**Frame kit for a small ducted camera drone**

**Who and why**
- Film crews who fly close to people, indoors and out, with their own fleet. They build the drones and do their own repairs.
- They need a bare frame kit for a ducted quadcopter with 2-inch propellers.

**Targets**
- 800 kits a year. Factory cost aim €45, tools included.
- 112 mm between diagonal motor axes, so existing flight tuning carries over.
- Fits a case cell 155 mm wide, 160 mm long and 60 mm high.
- Kit mass 52.4 g, its line in the crew's take-off sheet. With 170 g of equipment, under the 250 g class limit.
- Blade tip gap 2 mm at most; no contact at a 5 N side push on a duct.
- A broken duct is replaced without soldering.

**Loads**
- Thrust 1.8 N per rotor.
- Hard landing: 40 N upward on one motor seat.
- Hand pull: 40 N sideways on the battery strap's anchorage.
- In a level frontal bump the lens, up to 12 mm ahead of its side screws, must not touch first.

**Must accept**
- Propellers 50.8 mm; blade tips 13 to 16 mm above the motor's base.
- Motors up to 17 mm across: four M2 holes on a 9 mm circle, 5 mm shaft clearance.
- Two board stacks, 20 × 20 mm M2, boards to 27 mm square.
- Camera 19 mm wide, one M2 screw a side, tilt set by hand.
- 4-cell battery, 0.9 N, strap to 20 mm.
- Video antenna with a 17 to 17.5 mm head and a plug to 6 mm.
- Two receiver aerials, leads to 1.5 mm thick, last 30 mm in the open.

**Environment**
- Dry flying, dust, rotor vibration.

**Maker**
- Small-series firm with printing, plastics moulding, sheet metal, machining and finishing; usual stock and fastener suppliers. Composite parts are bought in.

**Design reasoning**

**What the brief fixes**

The frame carries 170 g of equipment. Thrust is small: 1.8 N at the end of an arm. The 40 N landing on one seat is 22 times that, so it sizes the arms. The strap pull sizes the top plate's edges. Width and motor spacing together decide the plan. x runs aft and y to the right, from the middle of the four rotors.

**Fitting four ducts and a body into 155 mm**

1. *A wide rotor rectangle.* Each duct is 59.2 mm across its lip. On a square, 112 mm diagonals put the rotors 79.2 mm apart, which leaves 20 mm between left and right ducts. A 19 mm camera with its mounts does not fit there. I set the rotors 60 mm apart fore and aft, so the ducts clear each other by 0.8 mm. The diagonal then gives 94.6 mm across. That opens 35.4 mm for a body 32 mm wide, and the overall width is 94.6 + 59.2 = 153.8 mm.

2. *Two plates on four posts.* A closed shell would guard the boards better, but it hides them from cooling air and from the soldering iron. The bay is 23 mm high, which takes a camera as tall as it is wide. The stacks sit in line at x = ±16.8, so 27 mm boards clear each other and the front posts.

**Arms that survive a landing**

3. *Arms in one piece with the bottom plate.* Separate arms would be cheaper to replace, but each needs a joint, screws and overlapping laminate. The arms are 3.8 mm wide and 3 mm thick. A 40 N landing acts about 32 mm from the narrow root: 40 × 32 / 5.7 mm³ = 225 MPa.

4. *Carbon laminate for both plates.* Aluminium 7075-T6 yields near 500 MPa, about 2.2 times that stress, and the firm could machine it itself. But at 2.8 g/cm³ the two plates would weigh 26 g and the kit about 62 g, 10 g over its line. In laminate, at 1.6 g/cm³, they weigh 15 g. It has to be bought in and costs more. Its fibres run along x and y, as the strap rails and the arms do, but both 40 N loads must still be tried on it. Pockets 2.2 mm deep in the undersides save further mass and leave a 0.8 mm skin.

5. *A tie between the front arms.* The bottom plate's nose hollow stops at x = -36, so 4.8 mm of plate remains ahead of the middle slot.

**Ducts that stay round their propellers**

6. *One duct per motor, on the motor's own pad.* A single guard with four rings would be stiffer, but one crack would scrap all of it, and a bending arm would move the propeller inside its ring. Here duct and motor move together. The hole pattern repeats every quarter turn, so one moulding, suitably turned, fits all four arms. That means one tool and one spare.

7. *Shape of the duct.* The bore is 53.4 mm at the bottom of the full ring, a tip gap of 1.3 mm. The ring runs from 14.2 to 21.5 mm above the arm, and the blade tips pass at 15 to 18 mm. Its wall is 1.5 mm thick below the lip, where it adds no width. A 1.1 mm wall would touch the propeller at a side push of about 7 N, too near the 5 N asked; the thicker one is (1.5 / 1.1)³ = 2.5 times as stiff in bending and puts about 2.7 g on the four ducts. Three slotted spokes carry it, tapering from 2.85 to 1.3 mm thick. Polycarbonate takes knocks that would crack a brittle plastic.

8. *Held before the motor arrives.* Two thread-forming M2 × 5 screws pass the 3 mm arm and end flush with the 2 mm hub, so the motor can sit flat. They serve for shipping and the bench. In flight the motor's own four M2 × 7 screws clamp hub and arm, entering the motor by 2 mm.

**Camera and antennas in soft mounts**

9. *TPU camera cheeks.* Rigid brackets would pass rotor vibration to the picture. In each cheek a curved slot frees a tongue for the camera screw from a 3.1 mm guard rim. The rim reaches 13.8 mm ahead of the screw. The screw is both pivot and clamp.

10. *No play, no extra screws.* Ribs in each cheek's sleeve stand on a 3.3 mm circle and grip the 3.5 mm post. Each plate presses 0.15 mm into the sleeve's ends, and forks in both plates pinch the cheek.

11. *One TPU seat for all antennas.* It grips both rear posts. Its cup leans back 45°, so the video antenna comes nearer upright when the drone pitches forward. It sits right behind the top plate instead of on a mast, which keeps the height down. Two tubes rise aft at 28° and show 34 mm each.

**Strapping the battery down**

12. *Slots in the top plate's edges.* They are 23 mm long for a 20 mm strap and leave a rail 1 mm wide and 3 mm deep. With fixed ends, 40 × 20.6 / 8 = 103 N mm on 0.5 mm³ gives 206 MPa. The front screws are countersunk, so a long battery can lie over them.

**Wires**

- Motor wires run along the arm and under the duct's ring, 14.2 mm up.
- The camera cable passes between the front posts.
- The battery lead drops through a notch at the rear of the top plate.
- The video antenna's plug passes a 6 mm way from cup to bay.

**Making 800 kits a year**

- *Plates:* bought in, routed to drawing from one thickness of carbon laminate. No plate tooling; inside corners suit a 2 mm cutter.
- *Posts:* 6061-T6 bar, turned, knurled, tapped M2 at both ends, anodised.
- *Ducts:* 3,200 a year justify injection moulding. All faces draw along the rotor axis, so the tool needs no slides.
- *Cheeks and antenna seat:* moulded TPU. Printing saves the tools, but the grips of 0.05 to 0.2 mm must repeat without hand fitting. The seat's holes for posts, screw heads and tubes are drilled afterwards.
- *Aerial tubes:* extruded PP, sawn to 41 mm.
- *Tube caps:* moulded TPE.
- *Bought:* M2 × 8 frame screws (two countersunk and two cap head with locking patch, four plain button head), eight duct screws and threadlocker.

**Assembly and repair**

1. Screw the posts to the bottom plate from below, with medium-strength threadlocker on the screws. Let it set before the ducts are laid on, because it can crack polycarbonate.
2. Lay on the ducts, turn them to their holes and run in their screws.
3. Push the cheeks down the front posts into the lower forks.
4. Slide the antenna seat onto the top plate's rear corners, then press both down over the posts and cheeks.
5. Fit the four top screws, then tubes and caps.

The crew fits motors, boards and camera before step 4. The four top screws have locking patches, because screws that work loose can drop the battery on someone. The crew fits new ones once these no longer drag. The threadlocker on the lower screws makes the posts stay put when the bay is opened.

To change a duct, take off the propeller and the four motor screws. The motor, still on its wires, goes through a window between two spokes, which passes about 19 mm.

**Check against the brief**

- *112 mm diagonal:* met; √(60² + 94.6²) = 112 mm.
- *Case cell, 155 × 160 × 60 mm:* met by the bare frame; 153.8 mm wide, about 141 mm long over cheeks and caps, about 50 mm high over the cup. That leaves about 10 mm over the cup for the video antenna and nearly 30 mm over the top plate for battery and strap; the crew must be asked whether theirs fit.
- *Kit mass 52.4 g:* not shown yet; by estimate, 15 g for the plates, 16 g for the ducts and 20 g for the rest make about 51 g. That leaves little to spare, so the finished kit must be weighed.
- *Under 250 g flying:* met on that estimate, at about 221 g.
- *Tip gap, 2 mm at most:* met, 1.3 to 1.4 mm over the blade heights given.
- *5 N side push:* to be tested; contact is estimated at about 7 N for a 1.1 mm wall, and the 1.5 mm wall is stiffer. A hard bump will still press the ring onto its propeller, and a broken blade can fly at people nearby. Bump trials with the rotor running must show that the blades stay whole, since a duct open above and below can't hold every splinter.
- *Thrust:* met; 1.8 × 32 / 5.7 = 10 MPa in the arm, where carbon laminate bears hundreds along its fibres.
- *40 N landing:* to be tested; the arm works out at 225 MPa, but the laminate and the webs at the arm's root need a trial load.
- *40 N strap pull:* to be tested; the rail works out at 206 MPa, but the laminate needs a trial load.
- *Lens guard:* met, 1.8 mm beyond the longest lens. The ducts stand only 0.4 mm behind the rims.
- *Duct change without soldering:* to be tested with the largest motor.
- *Motors, boards, camera, battery:* met; the hub is flat for 18 mm across, with four M2 holes on 9 mm round a 5 mm hole. The two 20 × 20 mm patterns leave 6.6 mm between 27 mm boards, the cheeks stand 19 mm apart, and 23 mm slots take the 20 mm strap. How far a camera tilts depends on its body: to be tested.
- *Antennas:* met for the heads and leads given; the soft cup is 17.5 mm wide behind a 16.6 mm lip, and the tubes have a 2 mm bore and show 34 mm. A 6 mm plug just fills its 6 mm way: to be tested. A large screw-on plug does not pass.
- *Vibration:* to be tested. Neither the hold of the screws' patches and threadlocker nor the damping of the cheeks' tongues is measured yet. The motor screws clamp polycarbonate, which creeps and which threadlocker can crack, so another way to keep them tight must be settled.
- *Dust:* nothing in the frame turns or slides in flight, but the open bay lets dust onto the boards; whether the crew's are coated is still to be asked.
- *Cost:* not costed. One duct for four places and a tool without slides serve it; bought-in plates do not. Three TPU tools spread over 800 kits are the main risk. The sum against €45 must be worked out before any tool is ordered.

One more weak spot: a broken arm costs the whole bottom plate.

The bump trials with a running rotor, both 40 N trials on the laminate, the weighing and the locking of the motor screws hold up the release.

design.py (build123d, millimetres) builds the pieces and their assembly, and ends with product, the parts list, where each made piece names the folder of its shop programs. Its other words: bodies: what moves as one, the first standing still; joins: how the copies of a body hold; joints: a tree, each at 0 in the pose drawn; holds_by: the pair that keeps a setting, or hand, or load; order: each copy with the way it comes from, and how far; show: about six seconds of the product at work; comes_out: pulls right out; part_of: the larger machine; carries: the load of its use; yearly: how many are made in a year; spec: the ratings, loads, sizes and flows of such a product.

FILE: design.py
"""Frame kit of a ducted 2-inch camera quadcopter. The nose points to -x.

The kit is sold without motors, propellers, boards, camera and battery; it has the seats for them.
"""

from math import cos, radians, sin, sqrt, tan

from build123d import *


# Layout
WHEELBASE = 112
ROTOR_X = 30
ROTOR_Y = sqrt((WHEELBASE / 2) ** 2 - ROTOR_X**2)
PLATE_T = 3
BAY_H = 23
FRONT_POST_X, REAR_POST_X, POST_Y = -35, 41, 12.9

# M2 screws
M2, M2_PITCH, M2_CLEAR, M2_POINT = 2, 0.4, 2.2, 0.2
KEY_AF, KEY_DEPTH = 1.3, 0.8
SUNK_HEAD_D, SUNK_HEAD_RIM = 3.8, 0.2  # DIN 7991
SUNK_HEAD_H = SUNK_HEAD_RIM + (SUNK_HEAD_D - M2) / 2
SINK_D = SUNK_HEAD_D + 2 * SUNK_HEAD_RIM
BUTTON_D, BUTTON_H, BUTTON_RIM, BUTTON_TOP_D = 3.5, 1.3, 0.3, 1.9  # ISO 7380 heads under the frame
CAP_HEAD_D, CAP_HEAD_H, CAP_KEY_AF, CAP_KEY_DEPTH = 3.8, 2, 1.5, 1  # ISO 4762
FRAME_SCREW_L = 8  # through a plate and 5 into a post
DUCT_SCREW_L = 5  # through the arm, ending flush with the hub's top

# Soft pieces
CAMERA_W, CHEEK_T = 19, 4  # micro camera, one M2 screw a side
NIP, KEY_NIP = 0.15, 0.05  # by which each plate presses into a sleeve's end, and each horn into a cheek
LEAD_IN = 0.3

# Both plates
EDGE_BREAK = 0.25
CORNER_R = 1.2  # inside corners that the 2 mm router leaves
TIP_R = 0.4
TOP_NOSE_X, NOSE_BAY_Y, NOSE_BAY_R = -32.8, 8.1, 5.5  # hollow between the forks
BOTTOM_NOSE_X = -36  # the bottom plate's is shallower: the web behind it ties the front arms together
INNER_HORN_X, OUTER_HORN_X, FORK_X = -42, -41, -38.3
FORK_Y0, FORK_Y1, HORN_Y = CAMERA_W / 2 + KEY_NIP, CAMERA_W / 2 + CHEEK_T - KEY_NIP, 14.8
FRONT_EAR_Y, FRONT_EAR_END_X = POST_Y + 3.1, -30.3  # leaves a rim of 1 round the countersink
REAR_EAR_R, REAR_EAR_START_X, REAR_EAR_FROM, REAR_EAR_TO = 3, 33.5, 120, 25
SLOT_X0 = 9.2
MID_SLOT_L, MID_SLOT_W = 22, 3.2
SIDE_SLOT_L, SIDE_SLOT_W, SIDE_SLOT_Y = 14.8, 2.4, 5.75
POCKET_DEPTH, RELIEF_DEPTH, POCKET_RIM, POCKET_R = 2.2, 0.9, 0.8, 1.3

# Top plate
TOP_Y = 11.7
WING_X, WING_Y, WING_RUN, WING_R = 12, 15, 1.2, 2
STRAP_SLOT_L, STRAP_SLOT_W, STRAP_SLOT_Y = 23, 2.4, 12.8  # for a battery strap to 20 wide
ROUND_HOLE_D = 5.4
ROUND_HOLES = [(x, side * y) for x, y in ((0, SIDE_SLOT_Y), (33.2, 6.9)) for side in (1, -1)]
LEAD_NOTCH_X, LEAD_NOTCH_Y, NOTCH_R = 38.3, 5, 2.5  # way for the battery lead
TOP_END_X = REAR_POST_X + REAR_EAR_R  # inside the antenna seat
TOP_POCKET_X, TOP_POCKET_Y = 29.7, 10.7

# Bottom plate
SPINE_Y, WAIST_Y, WAIST_X, WAIST_RUN = 12.1, 11.7, 4, 2
HIP_X, HIP_Y = 36, 13.2
ARM_W, ARM_ROOT_R, NOOK_R = 3.8, 2.5, 1.5
STACK_PITCH, STACK_X = 20, 16.8  # two 20 x 20 M2 board stacks
MOTOR_PCD, MOTOR_RELIEF_D = 9, 5  # 11xx to 13xx motor face: 4 x M2 on a 9 mm circle
MOTOR_HOLE_ANGLE = 50  # on the right arms; the left ones mirror it
LOBE_D = 5
TAIL_NOTCH_X, TAIL_NOTCH_Y = 35, 4.5
TAIL_HORN_X, TAIL_HORN_Y = 47.3, 5.8
STACK_SEAT = 4.4  # left between the pockets for a stack screw's head
SPINE_POCKET_Y, WAIST_POCKET_Y = 11.1, 10.5

# Duct, from the underside of its hub
DUCT_H, LIP_R, LIP_T, LIP_LEAN = 21.5, 29.6, 0.7, 0.2
BORE_R, DUCT_WALL, DRAFT = 26.7, 1.5, 1  # 1.3 round a 50.8 mm propeller
FLARE_Z, MOUTH_R = 17.8, 28.8
SKIRT_Z, STEP_Z, FOOT_Z = 14.2, 10.4, 8
STEP_Y0, STEP_Y1, STEP_R, FOOT_BLEND_R = 10.4, 12, 2, 0.8
HUB_R, HUB_T = 7.6, 2
MOTOR_ROOM_R, HEEL_R = 9, 11.5  # top and underside stay flat so far: room for a 13xx motor, and deep roots for the spokes
KNEE_R = 22  # the spokes taper from their roots to here
WALL_ROOT_R = 0.7
SPOKES, SPOKE_W, SPOKE_T, SPOKE_BLEND_R = 3, 9, 1.3, 3
SPOKE_SLOT_W, SPOKE_SLOT_END, SPOKE_SLOT_R = 5.2, 21.2, 0.8
GUSSET_T, GUSSET_INSET, GUSSET_Z, GUSSET_START_X = 1.1, 0.1, 11.2, 17.5
EJECTOR_PADS, EJECTOR_D, EJECTOR_Z = 6, 2, 20.6
HUB_HOLE_ANGLE = 52  # from the first spoke
HUB_PILOT_D = 1.7  # the duct's two screws form their threads in opposite holes; the other two holes are clear

# Post
POST_D, POST_THREAD, POST_DRILL, POST_CHAMFER = 3.5, 6.5, 8.5, 0.2
KNURL_FROM, KNURL_TO = 1, 5  # from each end, a straight knurl by which the post is held while it is screwed on

# Camera cheek, from the foot of its post
CHEEK_EDGE_R = 0.9
CAMERA_X, CAMERA_Z = -11.2, 12.4
RIM_R, SLOT_OUT_R, TONGUE_R = 13.8, 10.7, 7.5
RIM_FROM, RIM_SWEEP, SLOT_FROM, SLOT_SWEEP = 82, 110, 95, 165
CHIN_L, CHIN_R = 9.6, 5
KEY_X, KEY_LOW_Z, KEY_TOP_Z, KEY_L, KEY_R = -4.4, -2, 27.4, 2.6, 1.5
CHEEK_SLEEVE_D = 6.2
SLEEVE_BORE, RIBS, RIB_R, RIB_GRIP = 3.7, 3, 0.6, 0.2  # the ribs' tips stand on a circle that is under the post by the grip
CAMERA_HEAD_D, CAMERA_HEAD_DEPTH = 5, 1.5

# Antenna seat, from midway between the feet of the rear posts
SLEEVE_D, EAR_T = 6, CAP_HEAD_H
EAR_HOLE_D = CAP_HEAD_D - 0.1  # an ear hugs the screw's head, which bears on the top plate
SEAT_H = BAY_H + PLATE_T + EAR_T
SEAT_FRONT_X, SEAT_BACK_X, SEAT_EDGE_R = 1, 8.5, 1
SEAT_FRONT_END, SEAT_BACK_END = (-2.6, 11.6), (1.5, 13.5)
SEAT_FOOT_BREAK = 1.2  # a land for the gate
PLATE_PLAY = 0.3  # round the top plate's ears
BAND_D, BAND_L = POST_D - 0.2, 5  # a sleeve is bored to its post's size, and grips it by a band at the top
CUP_TILT, CUP_X, CUP_Z = 45, 13.5, 29.8  # middle of the cup's underside
CUP_D, CUP_H, CUP_WALL, CUP_EDGE_R = 21.5, 12.5, 2, 0.7
CUP_FLOOR = 1.5
CUP_LIP_D, CUP_LIP_LAND, CUP_LIP_RAMP = 16.6, 1, 1  # the lip stretches over an antenna head of 17 to 17.5
NECK_D, NECK_L, NECK_DROP, NECK_BLEND_R = 14, 18, 2.3, 1.5
LEAD_SCOOP_R, LEAD_SCOOP_X = 5, -2.3
LEAD_SCOOP_Z = 18  # it ends in the mouth of the plug's way
NECK_BORE, NECK_BORE_X = 10, 3.5
PLUG_WAY_D = 6  # passes the video antenna's U.FL or angled MMCX plug
TUBE_RISE, SOCKET_X, SOCKET_Y, SOCKET_Z = 28, 8.8, 9.2, 16  # middle of a socket's mouth
SOCKET_D, SOCKET_BOSS_L = 6, 9
SOCKET_DEPTH, AERIAL_WAY_D = 7, 2
GUIDE_D, GRIP_RING_D, GRIP_RING_L = 3.05, 2.85, 2  # a socket guides its tube, and a ring at its floor grips it
DRILL_POINT = 118

# Aerial tubes and caps
TUBE_D, TUBE_L = 3, 41
TUBE_BORE = 2
CAP_D, CAP_L, CAP_END, CAP_TIP_R = 4.5, 14.5, 1.2, 2
CAP_GRIP = 0.25  # by which the soft cap's bore is under the tube

# Heights above the floor
BOTTOM_Z = BUTTON_H
DECK_Z = BOTTOM_Z + PLATE_T
TOP_Z = DECK_Z + BAY_H
ROOF_Z = TOP_Z + PLATE_T

FRONT_POSTS = [(FRONT_POST_X, side * POST_Y) for side in (-1, 1)]
REAR_POSTS = [(REAR_POST_X, side * POST_Y) for side in (-1, 1)]
ROTORS = [(end * ROTOR_X, side * ROTOR_Y) for side in (-1, 1) for end in (-1, 1)]
STACK_HOLES = [(end * STACK_X + i * STACK_PITCH / 2, j * STACK_PITCH / 2) for end in (-1, 1) for i in (-1, 1) for j in (-1, 1)]
MID_SLOTS = [(end * (SLOT_X0 + MID_SLOT_L / 2), 0) for end in (-1, 1)]
SIDE_SLOTS = [(end * (SLOT_X0 + SIDE_SLOT_L / 2), side * SIDE_SLOT_Y) for end in (-1, 1) for side in (-1, 1)]
STRAP_SLOTS = [(0, side * STRAP_SLOT_Y) for side in (-1, 1)]
ON_FLOOR = (Align.CENTER, Align.CENTER, Align.MIN)
HANGING = (Align.CENTER, Align.CENTER, Align.MAX)
FROM_BELOW = Rot(180, 0, 0)


def polar(radius, angle, x=0, y=0):
    return x + radius * cos(radians(angle)), y + radius * sin(radians(angle))


def motor_angle(y):
    """Direction of the first motor hole on the arm at y."""
    return MOTOR_HOLE_ANGLE if y > 0 else -MOTOR_HOLE_ANGLE


MOTOR_HOLES = [polar(MOTOR_PCD / 2, motor_angle(y) + 90 * k, x, y) for x, y in ROTORS for k in range(4)]
HUB_PILOTS = [polar(MOTOR_PCD / 2, HUB_HOLE_ANGLE + turn) for turn in (90, 270)]


def corners(sketch, *points):
    """The sketch's corners nearest to the points."""
    return [sketch.vertices().sort_by_distance((x, y, 0))[0] for x, y in points]


def is_notch(face, vertex):
    """Whether the face fills more than half the turn round one of its corners."""
    return sum(face.is_inside(polar(0.05, a, vertex.X, vertex.Y)) for a in range(5, 360, 15)) > 13


def both_sides(*points):
    return [(x, side * y) for x, y in points for side in (1, -1)]


def nose_lines(nose_x, edge_y):
    """Right half of a plate's nose: the hollow, and the fork that keys a camera cheek."""
    with BuildLine() as nose:
        Polyline((nose_x, 0), (nose_x, NOSE_BAY_Y), (INNER_HORN_X, NOSE_BAY_Y), (INNER_HORN_X, FORK_Y0), (FORK_X, FORK_Y0),
                 (FORK_X, FORK_Y1), (OUTER_HORN_X, FORK_Y1), (OUTER_HORN_X, HORN_Y))
        TangentArc((FRONT_POST_X, FRONT_EAR_Y), (OUTER_HORN_X, HORN_Y), tangent=(-1, 0))
        TangentArc((FRONT_POST_X, FRONT_EAR_Y), (FRONT_EAR_END_X, edge_y), tangent=(1, 0))
    return nose.line


def round_nose(sketch, nose_x):
    fillet(corners(sketch, *both_sides((nose_x, NOSE_BAY_Y))), NOSE_BAY_R)
    fillet(corners(sketch, *both_sides((FORK_X, FORK_Y0), (FORK_X, FORK_Y1))), CORNER_R)
    fillet(corners(sketch, *both_sides((INNER_HORN_X, NOSE_BAY_Y), (INNER_HORN_X, FORK_Y0), (OUTER_HORN_X, FORK_Y1), (OUTER_HORN_X, HORN_Y))), TIP_R)


def top_outline():
    with BuildSketch() as plan:
        with BuildLine():
            add(nose_lines(TOP_NOSE_X, TOP_Y))
            side = Polyline((FRONT_EAR_END_X, TOP_Y), (-WING_X - WING_RUN, TOP_Y), (-WING_X, WING_Y), (WING_X, WING_Y),
                            (WING_X + WING_RUN, TOP_Y), (REAR_EAR_START_X, TOP_Y), polar(REAR_EAR_R, REAR_EAR_FROM, REAR_POST_X, POST_Y))
            ThreePointArc(side @ 1, (REAR_POST_X, POST_Y + REAR_EAR_R), (TOP_END_X, POST_Y))
            Polyline((TOP_END_X, POST_Y), (TOP_END_X, LEAD_NOTCH_Y), (LEAD_NOTCH_X, LEAD_NOTCH_Y), (LEAD_NOTCH_X, 0), (TOP_NOSE_X, 0))
        make_face()
        mirror(about=Plane.XZ)
        round_nose(plan, TOP_NOSE_X)
        fillet(corners(plan, *both_sides((LEAD_NOTCH_X, LEAD_NOTCH_Y), (FRONT_EAR_END_X, TOP_Y), (REAR_EAR_START_X, TOP_Y))), NOTCH_R)
        fillet(corners(plan, *both_sides((-WING_X - WING_RUN, TOP_Y), (WING_X + WING_RUN, TOP_Y), (TOP_END_X, LEAD_NOTCH_Y))), CORNER_R)
        fillet(corners(plan, *both_sides((-WING_X, WING_Y), (WING_X, WING_Y))), WING_R)
    return plan.sketch


def bottom_outline():
    with BuildSketch() as plan:
        with BuildLine():
            add(nose_lines(BOTTOM_NOSE_X, SPINE_Y))
            side = Polyline((FRONT_EAR_END_X, SPINE_Y), (-WAIST_X - WAIST_RUN, SPINE_Y), (-WAIST_X, WAIST_Y), (WAIST_X, WAIST_Y),
                            (WAIST_X + WAIST_RUN, SPINE_Y), (ROTOR_X, SPINE_Y), (ROTOR_X, HIP_Y), (HIP_X, HIP_Y),
                            polar(REAR_EAR_R, REAR_EAR_FROM, REAR_POST_X, POST_Y))
            ear = ThreePointArc(side @ 1, (REAR_POST_X, POST_Y + REAR_EAR_R), polar(REAR_EAR_R, REAR_EAR_TO, REAR_POST_X, POST_Y))
            Polyline(ear @ 1, (TAIL_HORN_X, TAIL_HORN_Y), (TAIL_HORN_X, TAIL_NOTCH_Y), (TAIL_NOTCH_X, TAIL_NOTCH_Y), (TAIL_NOTCH_X, 0), (BOTTOM_NOSE_X, 0))
        make_face()
        # Arms, each with a four-lobed motor pad
        with Locations((-ROTOR_X, SPINE_Y - 1), (ROTOR_X, SPINE_Y - 1)):
            Rectangle(ARM_W, ROTOR_Y - SPINE_Y + 1, align=(Align.CENTER, Align.MIN))
        with Locations((-ROTOR_X, ROTOR_Y), (ROTOR_X, ROTOR_Y)):
            SlotCenterToCenter(MOTOR_PCD, LOBE_D, rotation=MOTOR_HOLE_ANGLE)
            SlotCenterToCenter(MOTOR_PCD, LOBE_D, rotation=MOTOR_HOLE_ANGLE + 90)
        fillet([v for v in plan.vertices() if v.Y > ROTOR_Y / 2 and is_notch(plan.face(), v)], CORNER_R)
        mirror(about=Plane.XZ)
        round_nose(plan, BOTTOM_NOSE_X)
        inner, outer = ROTOR_X - ARM_W / 2, ROTOR_X + ARM_W / 2
        fillet(corners(plan, *both_sides((-inner, SPINE_Y), (inner, SPINE_Y), (outer, HIP_Y), (HIP_X, HIP_Y))), ARM_ROOT_R)
        fillet(corners(plan, *both_sides((-outer, HORN_Y), (TAIL_NOTCH_X, TAIL_NOTCH_Y))), NOOK_R)
        fillet(corners(plan, *both_sides((-WAIST_X, WAIST_Y), (WAIST_X, WAIST_Y))), ARM_ROOT_R)
        fillet(corners(plan, *both_sides((TAIL_HORN_X, TAIL_NOTCH_Y))), TIP_R)
    return plan.sketch


def vent_slots():
    with BuildSketch() as slots:
        with Locations(*MID_SLOTS):
            SlotOverall(MID_SLOT_L, MID_SLOT_W)
        with Locations(*SIDE_SLOTS):
            SlotOverall(SIDE_SLOT_L, SIDE_SLOT_W)
    return slots.sketch


def pocket(x0, x1, y0, y1, depth=POCKET_DEPTH):
    """A pocket with its mirror images about both axes: length, width, depth and centres."""
    return x1 - x0, y1 - y0, depth, sorted({(i * (x0 + x1) / 2, j * (y0 + y1) / 2) for i in (-1, 1) for j in (-1, 1)})


# The pockets keep a rim round the groups of slots, the round holes and the stack screws' seats
GROUP_X0, GROUP_X1, GROUP_Y = SLOT_X0 - POCKET_RIM, SLOT_X0 + SIDE_SLOT_L + POCKET_RIM, SIDE_SLOT_Y + SIDE_SLOT_W / 2 + POCKET_RIM
BOSS_R, STACK_CLEAR = ROUND_HOLE_D / 2 + POCKET_RIM, (STACK_PITCH - STACK_SEAT) / 2
WAIST_POCKET_X = STACK_X - (STACK_PITCH + STACK_SEAT) / 2
TOP_POCKETS = [
    pocket(BOSS_R, TOP_POCKET_X, -TOP_POCKET_Y, TOP_POCKET_Y, RELIEF_DEPTH),
    pocket(BOSS_R, TOP_POCKET_X, GROUP_Y, TOP_POCKET_Y),
    pocket(GROUP_X1, TOP_POCKET_X, MID_SLOT_W / 2 + POCKET_RIM, TOP_POCKET_Y),
    pocket(BOSS_R, GROUP_X0, -TOP_POCKET_Y, TOP_POCKET_Y),
    pocket(-GROUP_X0, GROUP_X0, BOSS_R - SIDE_SLOT_Y, SIDE_SLOT_Y - BOSS_R),
]
BOTTOM_POCKETS = [
    pocket(-GROUP_X1, GROUP_X1, -GROUP_Y, GROUP_Y, RELIEF_DEPTH),
    pocket(STACK_X - STACK_CLEAR, STACK_X + STACK_CLEAR, SIDE_SLOT_Y, SPINE_POCKET_Y, RELIEF_DEPTH),
    pocket(STACK_X - STACK_CLEAR, STACK_X + STACK_CLEAR, GROUP_Y, SPINE_POCKET_Y),
    pocket(-GROUP_X0, GROUP_X0, -GROUP_Y, GROUP_Y),
    pocket(-WAIST_POCKET_X, WAIST_POCKET_X, -WAIST_POCKET_Y, WAIST_POCKET_Y),
]


def pocket_plan(length, width, centres):
    with BuildSketch() as plan:
        with Locations(*centres):
            RectangleRounded(length, width, POCKET_R)
    return plan.sketch


def make_bottom_plate():
    with BuildPart() as plate:
        extrude(bottom_outline(), amount=PLATE_T, dir=(0, 0, 1))
        chamfer(plate.edges().group_by(Axis.Z)[-1], EDGE_BREAK)
        extrude(vent_slots(), amount=PLATE_T, mode=Mode.SUBTRACT)
        for length, width, depth, centres in BOTTOM_POCKETS:
            extrude(pocket_plan(length, width, centres), amount=depth, mode=Mode.SUBTRACT)
        with Locations(*FRONT_POSTS, *REAR_POSTS, *STACK_HOLES, *MOTOR_HOLES):
            Hole(M2_CLEAR / 2)
        with Locations(*ROTORS):
            Hole(MOTOR_RELIEF_D / 2)
    return plate.part


def make_top_plate():
    with BuildPart() as plate:
        extrude(top_outline(), amount=PLATE_T, dir=(0, 0, 1))
        chamfer(plate.edges().group_by(Axis.Z)[-1], EDGE_BREAK)
        extrude(vent_slots(), amount=PLATE_T, mode=Mode.SUBTRACT)
        with BuildSketch():
            with Locations(*STRAP_SLOTS):
                SlotOverall(STRAP_SLOT_L, STRAP_SLOT_W)
        extrude(amount=PLATE_T, mode=Mode.SUBTRACT)
        for length, width, depth, centres in TOP_POCKETS:
            extrude(pocket_plan(length, width, centres), amount=depth, mode=Mode.SUBTRACT)
        with Locations(*ROUND_HOLES):
            Hole(ROUND_HOLE_D / 2)
        with Locations(*REAR_POSTS):
            Hole(M2_CLEAR / 2)
        with Locations(*[(x, y, PLATE_T) for x, y in FRONT_POSTS]):
            CounterSinkHole(M2_CLEAR / 2, SINK_D / 2, counter_sink_angle=90)
    return plate.part


def bore_at(z):
    """Radius of the duct's bore, which opens upward by the draft."""
    return BORE_R + (z - SKIRT_Z) * tan(radians(DRAFT))


def spoke_top(r):
    """Height of the spokes' top, which rises from beside the motor to the wall."""
    return HUB_T + (FOOT_Z - HUB_T) * (r - MOTOR_ROOM_R) / (bore_at(FOOT_Z) - MOTOR_ROOM_R)


def spoke_underside(end_r):
    """Section of the underside, from the axis over heel and knee to a radius."""
    return [(0, 0), (HEEL_R, 0), *[(r, spoke_top(r) - SPOKE_T) for r in (KNEE_R, end_r)]]


def duct_room(grow=0):
    """The room inside the flare, grown into the wall."""
    with BuildPart(mode=Mode.PRIVATE) as room:
        with BuildSketch(Plane.XZ):
            with BuildLine():
                walls = Polyline((MOUTH_R + grow, DUCT_H), (0, DUCT_H), (0, FLARE_Z), (bore_at(FLARE_Z) + grow, FLARE_Z))
                TangentArc(walls @ 1, walls @ 0, tangent=(0, 1))
            make_face()
        revolve(axis=Axis.Z)
    return room.part


def spoke_gussets():
    """Two drafted ribs on a spoke's edges, rising to the wall."""
    y = (SPOKE_W - GUSSET_T) / 2 - GUSSET_INSET
    wall_x = sqrt(bore_at(FOOT_Z) ** 2 - y**2) + DUCT_WALL / 2
    start_z, end_z = spoke_top(GUSSET_START_X) - SPOKE_T / 2, FOOT_Z - SPOKE_T / 3
    with BuildPart(mode=Mode.PRIVATE) as ribs:
        for x, low, high in ((GUSSET_START_X, start_z, start_z + SPOKE_T / 2), (wall_x, end_z, GUSSET_Z)):
            with BuildSketch(Plane.YZ.offset(x)):
                with Locations((y, low)):
                    Trapezoid(GUSSET_T, high - low, 90 - DRAFT, align=(Align.CENTER, Align.MIN))
        loft(ruled=True)
        mirror(about=Plane.XZ)
    return ribs.part


def make_duct():
    up = (sin(radians(DRAFT)), cos(radians(DRAFT)))
    foot_r = bore_at(FOOT_Z) + DUCT_WALL
    with BuildPart() as duct:
        # Hub, dish, wall and flared lip in one section
        with BuildSketch(Plane.XZ) as section:
            with BuildLine():
                outside = Polyline(*spoke_underside(foot_r), (bore_at(FLARE_Z) + DUCT_WALL, FLARE_Z))
                TangentArc(outside @ 1, (LIP_R, DUCT_H - LIP_T), tangent=up)
                Polyline((LIP_R, DUCT_H - LIP_T), (LIP_R - LIP_LEAN, DUCT_H), (MOUTH_R, DUCT_H))
                inside = Polyline((0, 0), (0, HUB_T), (MOTOR_ROOM_R, HUB_T), (bore_at(FOOT_Z), FOOT_Z), (bore_at(FLARE_Z), FLARE_Z))
                TangentArc(inside @ 1, (MOUTH_R, DUCT_H), tangent=up)
            make_face()
            fillet(corners(section, (BORE_R, FOOT_Z)), WALL_ROOT_R)
        revolve(axis=Axis.Z)
        # Three windows leave the spokes
        with BuildSketch() as star:
            Circle(HUB_R)
            with PolarLocations(0, SPOKES):
                Rectangle(LIP_R + 2, SPOKE_W, align=(Align.MIN, Align.CENTER))
            fillet([v for v in star.vertices() if Vector(v).length < 2 * HUB_R and is_notch(star.face(), v)], SPOKE_BLEND_R)
        with BuildSketch() as windows:
            Circle(LIP_R + 1)
            add(star.sketch, mode=Mode.SUBTRACT)
            with PolarLocations(SPOKE_SLOT_END / 2, SPOKES):
                SlotOverall(SPOKE_SLOT_END, SPOKE_SLOT_W)
            Circle(HUB_R, mode=Mode.SUBTRACT)
            slot_roots = [(sqrt(HUB_R**2 - (SPOKE_SLOT_W / 2) ** 2), side * SPOKE_SLOT_W / 2) for side in (1, -1)]
            fillet(corners(windows, *[tuple(Vector(p).rotate(Axis.Z, 360 / SPOKES * k))[:2] for p in slot_roots for k in range(SPOKES)]), SPOKE_SLOT_R)
        extrude(windows.sketch, amount=STEP_Z, mode=Mode.SUBTRACT)
        # The wall steps up between the spokes
        with BuildSketch(mode=Mode.PRIVATE) as arch:
            with BuildLine():
                FilletPolyline((SPOKE_W, STEP_Z), (STEP_Y0, STEP_Z), (STEP_Y1, SKIRT_Z), (LIP_R, SKIRT_Z), radius=STEP_R)
                Polyline((LIP_R, SKIRT_Z), (LIP_R, STEP_Z - 1), (SPOKE_W, STEP_Z - 1), (SPOKE_W, STEP_Z))
            make_face()
            mirror(about=Plane.YZ)
        for k in range(SPOKES):
            angle = 360 / SPOKES * k
            extrude(Rot(0, 0, angle) * Plane.YZ.offset(LIP_R / 3).location * arch.sketch, amount=LIP_R, dir=(*polar(1, angle), 0), mode=Mode.SUBTRACT)
        feet = [(*polar(BORE_R, 360 / SPOKES * k), STEP_Z) for k in range(SPOKES)]
        level = duct.edges().filter_by(GeomType.LINE).filter_by_position(Axis.Z, STEP_Z - 0.01, STEP_Z + 0.01)
        fillet([edge for foot in feet for edge in level.sort_by_distance(foot)[:2]], FOOT_BLEND_R)
        with PolarLocations(0, SPOKES):
            add(spoke_gussets())
        # Ejector pads in the flare
        with Locations((0, 0, FLARE_Z)):
            with PolarLocations(bore_at(FLARE_Z) + EJECTOR_D / 2 + 0.05, EJECTOR_PADS):
                pads = Cylinder(EJECTOR_D / 2, EJECTOR_Z - FLARE_Z, align=ON_FLOOR, mode=Mode.PRIVATE)
        add(pads & duct_room(DUCT_WALL / 2))
        Hole(MOTOR_RELIEF_D / 2)
        with PolarLocations(MOTOR_PCD / 2, 2, start_angle=HUB_HOLE_ANGLE):
            Hole(M2_CLEAR / 2)
        with Locations(*[Pos(x, y) * FROM_BELOW for x, y in HUB_PILOTS]):
            CounterSinkHole(HUB_PILOT_D / 2, M2 / 2, HUB_T, counter_sink_angle=90)
    return duct.part


def make_post():
    """Knurled round standoff; like its threads, the two knurls are drawn plain."""
    with BuildPart() as post:
        Cylinder(POST_D / 2, BAY_H, align=ON_FLOOR)
        chamfer(post.edges().filter_by(GeomType.CIRCLE), POST_CHAMFER)
        for end in (Plane.XY.offset(BAY_H), Plane(origin=(0, 0, 0), z_dir=(0, 0, -1))):
            with Locations(end):
                Hole(M2 / 2, POST_THREAD)
                Hole((M2 - M2_PITCH) / 2, POST_DRILL)
    return post.part


def make_left_cheek():
    inner_y = POST_Y - CAMERA_W / 2
    inner_face = Plane.XZ.offset(-inner_y)
    camera = (CAMERA_X, CAMERA_Z)
    web_x, foot, top = CHEEK_SLEEVE_D / 2 - inner_y, -NIP, BAY_H + NIP
    with BuildPart() as cheek:
        # Guard rim, with a key into each plate's fork
        with BuildSketch(inner_face) as side:
            with BuildLine():
                brow = CenterArc(camera, RIM_R, RIM_FROM, RIM_SWEEP)
                FilletPolyline(brow @ 1, brow @ 1 + (brow % 1) * CHIN_L, (KEY_X - KEY_L, KEY_LOW_Z), (KEY_X, KEY_LOW_Z), radius=CHIN_R)
                Polyline((KEY_X, KEY_LOW_Z), (KEY_X, foot), (web_x, foot), (web_x, top), (KEY_X, top), (KEY_X, KEY_TOP_Z), (KEY_X - KEY_L, KEY_TOP_Z), brow @ 0)
            make_face()
            fillet(corners(side, (KEY_X - KEY_L, KEY_TOP_Z), tuple(brow @ 0)[:2]), KEY_R)
            # A curved slot frees the tongue that carries the camera
            with BuildLine(mode=Mode.PRIVATE) as way:
                CenterArc(camera, (SLOT_OUT_R + TONGUE_R) / 2, SLOT_FROM, SLOT_SWEEP)
            SlotArc(way.line.edge(), SLOT_OUT_R - TONGUE_R, mode=Mode.SUBTRACT)
        extrude(amount=CHEEK_T, dir=(0, -1, 0))
        outer, *_, inner = cheek.edges().group_by(Axis.Y)
        fillet([e for e in outer + inner if e.center().X < KEY_X - 0.1], CHEEK_EDGE_R)
        # Sleeve, blended into the camera face
        with BuildSketch(Plane.XY.offset(foot)):
            with BuildLine():
                blend = CenterArc((web_x, 0), inner_y, 0, 90)
                Polyline(blend @ 1, (web_x, 0), blend @ 0)
            make_face()
            Circle(CHEEK_SLEEVE_D / 2)
        extrude(amount=top - foot, dir=(0, 0, 1))
        # Three ribs in its bore grip the post
        with BuildSketch(Plane.XY.offset(foot)):
            Circle(SLEEVE_BORE / 2)
            with PolarLocations((POST_D - RIB_GRIP) / 2 + RIB_R, RIBS):
                Circle(RIB_R, mode=Mode.SUBTRACT)
        extrude(amount=top - foot, mode=Mode.SUBTRACT)
        with Locations((0, 0, foot)):
            Cone(POST_D / 2 + LEAD_IN, POST_D / 2 - LEAD_IN, 3 * LEAD_IN, align=ON_FLOOR, mode=Mode.SUBTRACT)
        with Locations(inner_face.offset(CHEEK_T)):
            with Locations(camera):
                CounterBoreHole(M2_CLEAR / 2, CAMERA_HEAD_D / 2, CAMERA_HEAD_DEPTH)
    return cheek.part


def make_right_cheek():
    with BuildPart() as cheek:
        add(mirror(make_left_cheek(), about=Plane.XZ, mode=Mode.PRIVATE))
    return cheek.part


def socket_plane(side):
    """A tube socket's mouth on the antenna seat; z runs out along the tube."""
    return Plane(origin=(SOCKET_X, side * SOCKET_Y, SOCKET_Z), x_dir=(0, 1, 0), z_dir=(cos(radians(TUBE_RISE)), 0, sin(radians(TUBE_RISE))))


def cup_plane():
    """The middle of the cup's underside on the antenna seat; z runs out along the antenna."""
    return Plane(origin=(CUP_X, 0, CUP_Z), x_dir=(0, 1, 0), z_dir=(sin(radians(CUP_TILT)), 0, cos(radians(CUP_TILT))))


def antenna_cup():
    """Cup for the video antenna's head, with a lip inside its mouth."""
    outer, bore, lip = CUP_D / 2, CUP_D / 2 - CUP_WALL, CUP_LIP_D / 2
    land_z = CUP_H - CUP_LIP_RAMP - CUP_LIP_LAND
    with BuildPart(mode=Mode.PRIVATE) as cup:
        with BuildSketch(Plane.XZ) as section:
            Polygon((0, 0), (outer, 0), (outer, CUP_H), (bore, CUP_H), (lip, land_z + CUP_LIP_LAND), (lip, land_z),
                    (bore, land_z - CUP_LIP_RAMP), (bore, CUP_FLOOR), (0, CUP_FLOOR), align=None)
            fillet(corners(section, (outer, 0), (outer, CUP_H), (bore, CUP_H), (bore, CUP_FLOOR)), CUP_EDGE_R)
        revolve(axis=Axis.Z)
    return cup.part


def seat_wall():
    """Plan of the curved wall between the rear posts."""
    front, back = both_sides(SEAT_FRONT_END), both_sides(SEAT_BACK_END)
    with BuildSketch() as plan:
        with BuildLine():
            ThreePointArc(front[0], (SEAT_FRONT_X, 0), front[1])
            ThreePointArc(back[0], (SEAT_BACK_X, 0), back[1])
            Line(front[0], back[0])
            Line(front[1], back[1])
        make_face()
    return plan.sketch


def seat_moulding():
    """The antenna seat before it is drilled."""
    posts, cup = both_sides((0, POST_Y)), cup_plane()
    neck, inside_wall = cup.location * Pos(0, -NECK_DROP), Plane.YZ.offset(SEAT_FRONT_X + 1)
    with BuildPart() as seat:
        extrude(seat_wall(), amount=SEAT_H, dir=(0, 0, 1))
        fillet(seat.edges().group_by(Axis.Z)[-1].sort_by(Axis.X)[-1], SEAT_EDGE_R)
        chamfer(seat.edges().group_by(Axis.Z)[0].sort_by(Axis.X)[-1], SEAT_FOOT_BREAK)
        # The neck and the tube sockets' boss grow out of the wall
        with BuildPart():
            with Locations(neck):
                Cylinder(NECK_D / 2, NECK_L, align=HANGING)
            split(bisect_by=inside_wall)
        seam = [e for e in seat.edges(Select.LAST) if e.geom_type in (GeomType.BSPLINE, GeomType.ELLIPSE) and abs(e.center().Y) <= NECK_D / 2]
        fillet(seam, NECK_BLEND_R)
        with BuildPart() as boss:
            with BuildSketch(socket_plane(0)):
                SlotCenterToCenter(2 * SOCKET_Y, SOCKET_D)
            extrude(amount=-SOCKET_BOSS_L)
            fillet(boss.faces().sort_by(Axis(socket_plane(0).location))[-1].edges(), SEAT_EDGE_R)
            split(bisect_by=inside_wall)
        with Locations(cup):
            add(antenna_cup())
        with Locations(*posts):
            Cylinder(SLEEVE_D / 2, SEAT_H, align=ON_FLOOR)
        # Scoop that widens the top plate's notch for the battery lead
        with Locations((LEAD_SCOOP_X, 0, LEAD_SCOOP_Z)):
            Cylinder(LEAD_SCOOP_R, SEAT_H - LEAD_SCOOP_Z, align=ON_FLOOR, mode=Mode.SUBTRACT)
        # The top plate's ears slide in between sleeves and ears
        with BuildSketch(Plane.XY.offset(BAY_H)):
            with Locations(*both_sides((REAR_EAR_R + PLATE_PLAY, LEAD_NOTCH_Y - PLATE_PLAY + POST_Y))):
                Rectangle(3 * REAR_EAR_R, 2 * POST_Y, align=(Align.MAX, Align.CENTER))
        extrude(amount=PLATE_T, mode=Mode.SUBTRACT)
        # The sleeves' ends stand proud, so that the plates nip them
        with Locations(*[(x, y, -NIP) for x, y in posts]):
            Cylinder(SLEEVE_D / 2, BAY_H + 2 * NIP, align=ON_FLOOR)
        # Way from the cup to the bay for the video antenna's plug
        with BuildPart(mode=Mode.SUBTRACT):
            with Locations(neck * Pos(0, 0, CUP_FLOOR)):
                Cylinder(NECK_BORE / 2, 2 * NECK_L, align=HANGING)
            split(bisect_by=Plane.YZ.offset(NECK_BORE_X))
        with Locations(cup.offset(CUP_FLOOR)):
            Cylinder(PLUG_WAY_D / 2, 2 * NECK_L, align=HANGING, mode=Mode.SUBTRACT)
    return seat.part


def seat_holes():
    """The antenna seat's drilled holes: mouth, diameter, depth, and whether it has a lead-in."""
    holes = []
    for side in (1, -1):
        foot = Plane(origin=(0, side * POST_Y, -NIP), z_dir=(0, 0, -1))
        ear = Plane(origin=(0, side * POST_Y, SEAT_H), z_dir=(0, 0, 1))
        socket = socket_plane(side)
        holes += [(foot, POST_D, BAY_H - BAND_L, True), (ear, BAND_D, SEAT_H - BAY_H + BAND_L + 1, False), (ear, EAR_HOLE_D, EAR_T + 0.5, True),
                  (socket, GUIDE_D, SOCKET_DEPTH - GRIP_RING_L, True), (socket, GRIP_RING_D, SOCKET_DEPTH, False), (socket, AERIAL_WAY_D, 2 * SOCKET_DEPTH, False)]
    return holes


def make_antenna_seat():
    with BuildPart() as seat:
        add(seat_moulding())
        for mouth, diameter, depth, lead_in in seat_holes():
            with Locations(mouth):
                Cylinder(diameter / 2, depth, align=HANGING, mode=Mode.SUBTRACT)
                if lead_in:
                    Cone(diameter / 2 - LEAD_IN, diameter / 2 + LEAD_IN, 2 * LEAD_IN, align=HANGING, mode=Mode.SUBTRACT)
            with Locations(mouth.offset(-depth)):
                Cone(0, diameter / 2, diameter / 2 / tan(radians(DRILL_POINT / 2)), align=HANGING, mode=Mode.SUBTRACT)
    return seat.part


def make_aerial_tube():
    with BuildPart() as tube:
        with BuildSketch():
            Circle(TUBE_D / 2)
            Circle(TUBE_BORE / 2, mode=Mode.SUBTRACT)
        extrude(amount=TUBE_L)
    return tube.part


def make_tube_cap():
    with BuildPart() as cap:
        Cylinder(CAP_D / 2, CAP_L, align=ON_FLOOR)
        fillet(cap.edges().sort_by(Axis.Z)[-1], CAP_TIP_R)
        with Locations(FROM_BELOW):
            CounterSinkHole((TUBE_D - CAP_GRIP) / 2, (TUBE_D + LEAD_IN) / 2, CAP_L - CAP_END, counter_sink_angle=60)
    return cap.part


def make_sunk_screw(length):
    """Countersunk socket screw M2; the origin is the middle of its top."""
    with BuildPart() as screw:
        with BuildSketch(Plane.XZ):
            Polygon((0, 0), (0, -length), (M2 / 2 - M2_POINT, -length), (M2 / 2, M2_POINT - length), (M2 / 2, -SUNK_HEAD_H),
                    (SUNK_HEAD_D / 2, -SUNK_HEAD_RIM), (SUNK_HEAD_D / 2, 0), align=None)
        revolve(axis=Axis.Z)
        with BuildSketch():
            RegularPolygon(KEY_AF / 2, 6, major_radius=False)
        extrude(amount=-KEY_DEPTH, mode=Mode.SUBTRACT)
    return screw.part


def make_cap_screw(length):
    """Socket cap screw M2; the origin is under its head."""
    with BuildPart() as screw:
        Cylinder(CAP_HEAD_D / 2, CAP_HEAD_H, align=ON_FLOOR)
        Cylinder(M2 / 2, length, align=HANGING)
        chamfer([screw.edges().sort_by(Axis.Z)[end] for end in (0, -1)], M2_POINT)
        with BuildSketch(Plane.XY.offset(CAP_HEAD_H)):
            RegularPolygon(CAP_KEY_AF / 2, 6, major_radius=False)
        extrude(amount=-CAP_KEY_DEPTH, mode=Mode.SUBTRACT)
    return screw.part


def make_button_screw(length):
    """Button head socket screw M2; the origin is under its head."""
    with BuildPart() as screw:
        with BuildSketch(Plane.XZ):
            with BuildLine():
                Polyline((BUTTON_TOP_D / 2, BUTTON_H), (0, BUTTON_H), (0, -length), (M2 / 2 - M2_POINT, -length), (M2 / 2, M2_POINT - length),
                         (M2 / 2, 0), (BUTTON_D / 2, 0), (BUTTON_D / 2, BUTTON_RIM))
                RadiusArc((BUTTON_TOP_D / 2, BUTTON_H), (BUTTON_D / 2, BUTTON_RIM), BUTTON_D / 2)
            make_face()
        revolve(axis=Axis.Z)
        with BuildSketch(Plane.XY.offset(BUTTON_H)):
            RegularPolygon(KEY_AF / 2, 6, major_radius=False)
        extrude(amount=-KEY_DEPTH, mode=Mode.SUBTRACT)
    return screw.part


def duct_turn(y):
    """The turn at which the hub's holes meet those of the arm at y."""
    return motor_angle(y) - HUB_HOLE_ANGLE + (90 if y > 0 else 0)


DUCT_PLACES = [Pos(x, y, DECK_Z) * Rot(0, 0, duct_turn(y)) for x, y in ROTORS]
SEAT_PLACE = Pos(REAR_POST_X, 0, DECK_Z)
TUBE_PLACES = [SEAT_PLACE * socket_plane(side).offset(-SOCKET_DEPTH).location for side in (-1, 1)]
CAP_ON_TUBE = Pos(0, 0, TUBE_L + CAP_END - CAP_L)

if __name__ == "__main__":
    duct, post, tube, cap = make_duct(), make_post(), make_aerial_tube(), make_tube_cap()
    front_screw, rear_screw = make_sunk_screw(FRAME_SCREW_L), make_cap_screw(FRAME_SCREW_L)
    post_screw, duct_screw = make_button_screw(FRAME_SCREW_L), make_button_screw(DUCT_SCREW_L)
    assembly = Compound(children=[
        Pos(0, 0, BOTTOM_Z) * make_bottom_plate(),  # Bottom plate-1
        Pos(0, 0, TOP_Z) * make_top_plate(),  # Top plate-1
        *[Pos(x, y, DECK_Z) * post for x, y in FRONT_POSTS + REAR_POSTS],  # Post
        *[place * duct for place in DUCT_PLACES],  # Duct
        Pos(*FRONT_POSTS[0], DECK_Z) * make_left_cheek(),  # Left camera cheek-1
        Pos(*FRONT_POSTS[1], DECK_Z) * make_right_cheek(),  # Right camera cheek-1
        SEAT_PLACE * make_antenna_seat(),  # Antenna seat-1
        *[place * tube for place in TUBE_PLACES],  # Aerial tube
        *[place * CAP_ON_TUBE * cap for place in TUBE_PLACES],  # Tube cap
        *[Pos(x, y, ROOF_Z) * front_screw for x, y in FRONT_POSTS],  # Front screw
        *[Pos(x, y, ROOF_Z) * rear_screw for x, y in REAR_POSTS],  # Rear screw
        *[Pos(x, y, BOTTOM_Z) * FROM_BELOW * post_screw for x, y in FRONT_POSTS + REAR_POSTS],  # Post screw
        *[place * Pos(x, y, -PLATE_T) * FROM_BELOW * duct_screw for place in DUCT_PLACES for x, y in HUB_PILOTS],  # Duct screw
    ])


def names(piece, count):
    return [f"{piece}-{n + 1}" for n in range(count)]


def bought_screw(name, finish, length, start=0, pitch=M2_PITCH):
    return {"bought": name, "material": "bolt steel 23MnB4", "finish": finish,
            "threads": [{"male": True, "d": M2, "pitch": pitch, "from": [0, 0, -start], "to": [0, 0, -length]}]}


TUBE_WAY = list(socket_plane(1).z_dir)
SIDES = [(1, "left"), (2, "right")]
UP, DOWN = [0, 0, 1], [0, 0, -1]

product = {
    "name": "Ducted 2-inch cinewhoop frame kit, 112 mm",
    "yearly": 800,
    "part_of": "FPV quadcopter",
    "pieces": {
        # Both plates are bought in, routed to drawing from carbon laminate with its fibres along x and y
        "Bottom plate": {"folder": "bottom_plate", "material": "CFRP", "finish": "#38383c plastic"},
        "Top plate": {"folder": "top_plate", "material": "CFRP", "finish": "#38383c plastic"},
        "Post": {"folder": "post", "material": "aluminium 6061-T6", "finish": "black anodised aluminium"},
        "Duct": {"folder": "duct", "material": "PC", "finish": "#ab9592 clear plastic"},
        "Left camera cheek": {"folder": "left_cheek", "material": "TPU", "finish": "white plastic"},
        "Right camera cheek": {"folder": "right_cheek", "material": "TPU", "finish": "white plastic"},
        "Antenna seat": {"folder": "antenna_seat", "material": "TPU", "finish": "white plastic"},
        "Aerial tube": {"folder": "aerial_tube", "material": "PP", "finish": "black plastic"},
        "Tube cap": {"folder": "tube_cap", "material": "TPE", "finish": "#d02020 plastic"},
        "Front screw": bought_screw(f"countersunk socket screw M2x{FRAME_SCREW_L} with nylon locking patch", "blackened steel", FRAME_SCREW_L, SUNK_HEAD_H),
        "Rear screw": bought_screw(f"socket cap screw M2x{FRAME_SCREW_L} with nylon locking patch", "blackened steel", FRAME_SCREW_L),
        # The lower screws are set in medium-strength threadlocker, so a post stays fast on the bottom plate when the bay is opened
        "Post screw": bought_screw(f"button head socket screw M2x{FRAME_SCREW_L}", "zinc steel", FRAME_SCREW_L),
        # They hold the ducts until the motors are fitted. A motor takes four M2x7 of its own, which enter its base by 2:
        # first two through the clear holes, which draw it down on the hub, then two in place of these
        "Duct screw": bought_screw(f"thread-forming button head socket screw M2x{DUCT_SCREW_L}", "zinc steel", DUCT_SCREW_L, pitch=-M2_PITCH),
    },
    # The seat's bands are stretched over the rear posts; the cheeks grip theirs by ribs. The plates nip all four sleeves.
    "joins": [["Antenna seat-1", post, "press"] for post in names("Post", 4)[2:]],
    "bodies": {
        "frame": ["Bottom plate-1"],
        **{f"{side} tube": [f"Aerial tube-{n}"] for n, side in SIDES},
        **{f"{side} cap": [f"Tube cap-{n}"] for n, side in SIDES},
    },
    # The kit has no driven axis: the four rotors and the camera's tilt come with the buyer's parts.
    # Tubes and caps are pulled off by hand to thread the receiver's aerials; they can be twisted too
    "joints": [
        *[{"name": f"{side} tube", "type": "slide", "on": "frame", "moves": f"{side} tube", "at": list(TUBE_PLACES[n - 1].position), "axis": TUBE_WAY,
           "range": [0, 2 * SOCKET_DEPTH], "comes_out": True, "holds_by": [f"Aerial tube-{n}", "Antenna seat-1"]} for n, side in SIDES],
        *[{"name": f"{side} cap", "type": "slide", "on": f"{side} tube", "moves": f"{side} cap", "at": list((TUBE_PLACES[n - 1] * CAP_ON_TUBE).position),
           "axis": TUBE_WAY, "range": [0, CAP_L + 5], "comes_out": True, "holds_by": [f"Tube cap-{n}", f"Aerial tube-{n}"]} for n, side in SIDES],
    ],
    "order": [
        {"put": ["Bottom plate-1"]},
        {"put": names("Post", 4), "from": UP, "travel": 10},
        {"put": names("Post screw", 4), "from": DOWN, "travel": 12},
        {"put": names("Duct", 4), "from": UP, "travel": 30},
        {"put": names("Duct screw", 8), "from": DOWN, "travel": 10},
        {"put": ["Left camera cheek-1", "Right camera cheek-1"], "from": UP, "travel": 30},
        {"group": "roof", "steps": [{"put": ["Top plate-1"]}, {"put": ["Antenna seat-1"], "from": [1, 0, 0], "travel": 15}]},
        {"put": ["@roof"], "from": UP, "travel": 30},
        {"put": names("Front screw", 2) + names("Rear screw", 2), "from": UP, "travel": 14},
        {"put": names("Aerial tube", 2), "from": TUBE_WAY, "travel": 15},
        {"put": names("Tube cap", 2), "from": TUBE_WAY, "travel": 18},
    ],
    "show": [
        {"move": {"left cap": CAP_L + 5, "right cap": CAP_L + 5}, "seconds": 1.5},
        {"move": {"left tube": 2 * SOCKET_DEPTH, "right tube": 2 * SOCKET_DEPTH}, "seconds": 1.5},
        {"move": {"left tube": 0, "right tube": 0}, "seconds": 1.5},
        {"move": {"left cap": 0, "right cap": 0}, "seconds": 1.5},
    ],
    # A 4-cell battery of 750 mAh on the top plate
    "carries": [{"on": ["Top plate-1"], "newtons": 0.9}],
    "spec": {
        "grams": 52.4,
        "size": [None, 155, None],
        "mates": [["Bottom plate-1", f"holes {STACK_PITCH}"], ["Bottom plate-1", f"PCD {MOTOR_PCD}"]],
        "loads": [
            # Full thrust of a 2-inch rotor on each arm
            *[{"on": "Bottom plate-1", "newtons": 1.8, "way": UP, "at": [x, y, DECK_Z]} for x, y in ROTORS],
            # A hard landing on one motor pad, and a hand's pull on a strap rail
            {"on": "Bottom plate-1", "newtons": 40, "way": UP, "at": [*ROTORS[0], BOTTOM_Z]},
            {"on": "Top plate-1", "newtons": 40, "way": [0, 1, 0], "at": [0, WING_Y, TOP_Z + PLATE_T / 2]},
        ],
    },
}
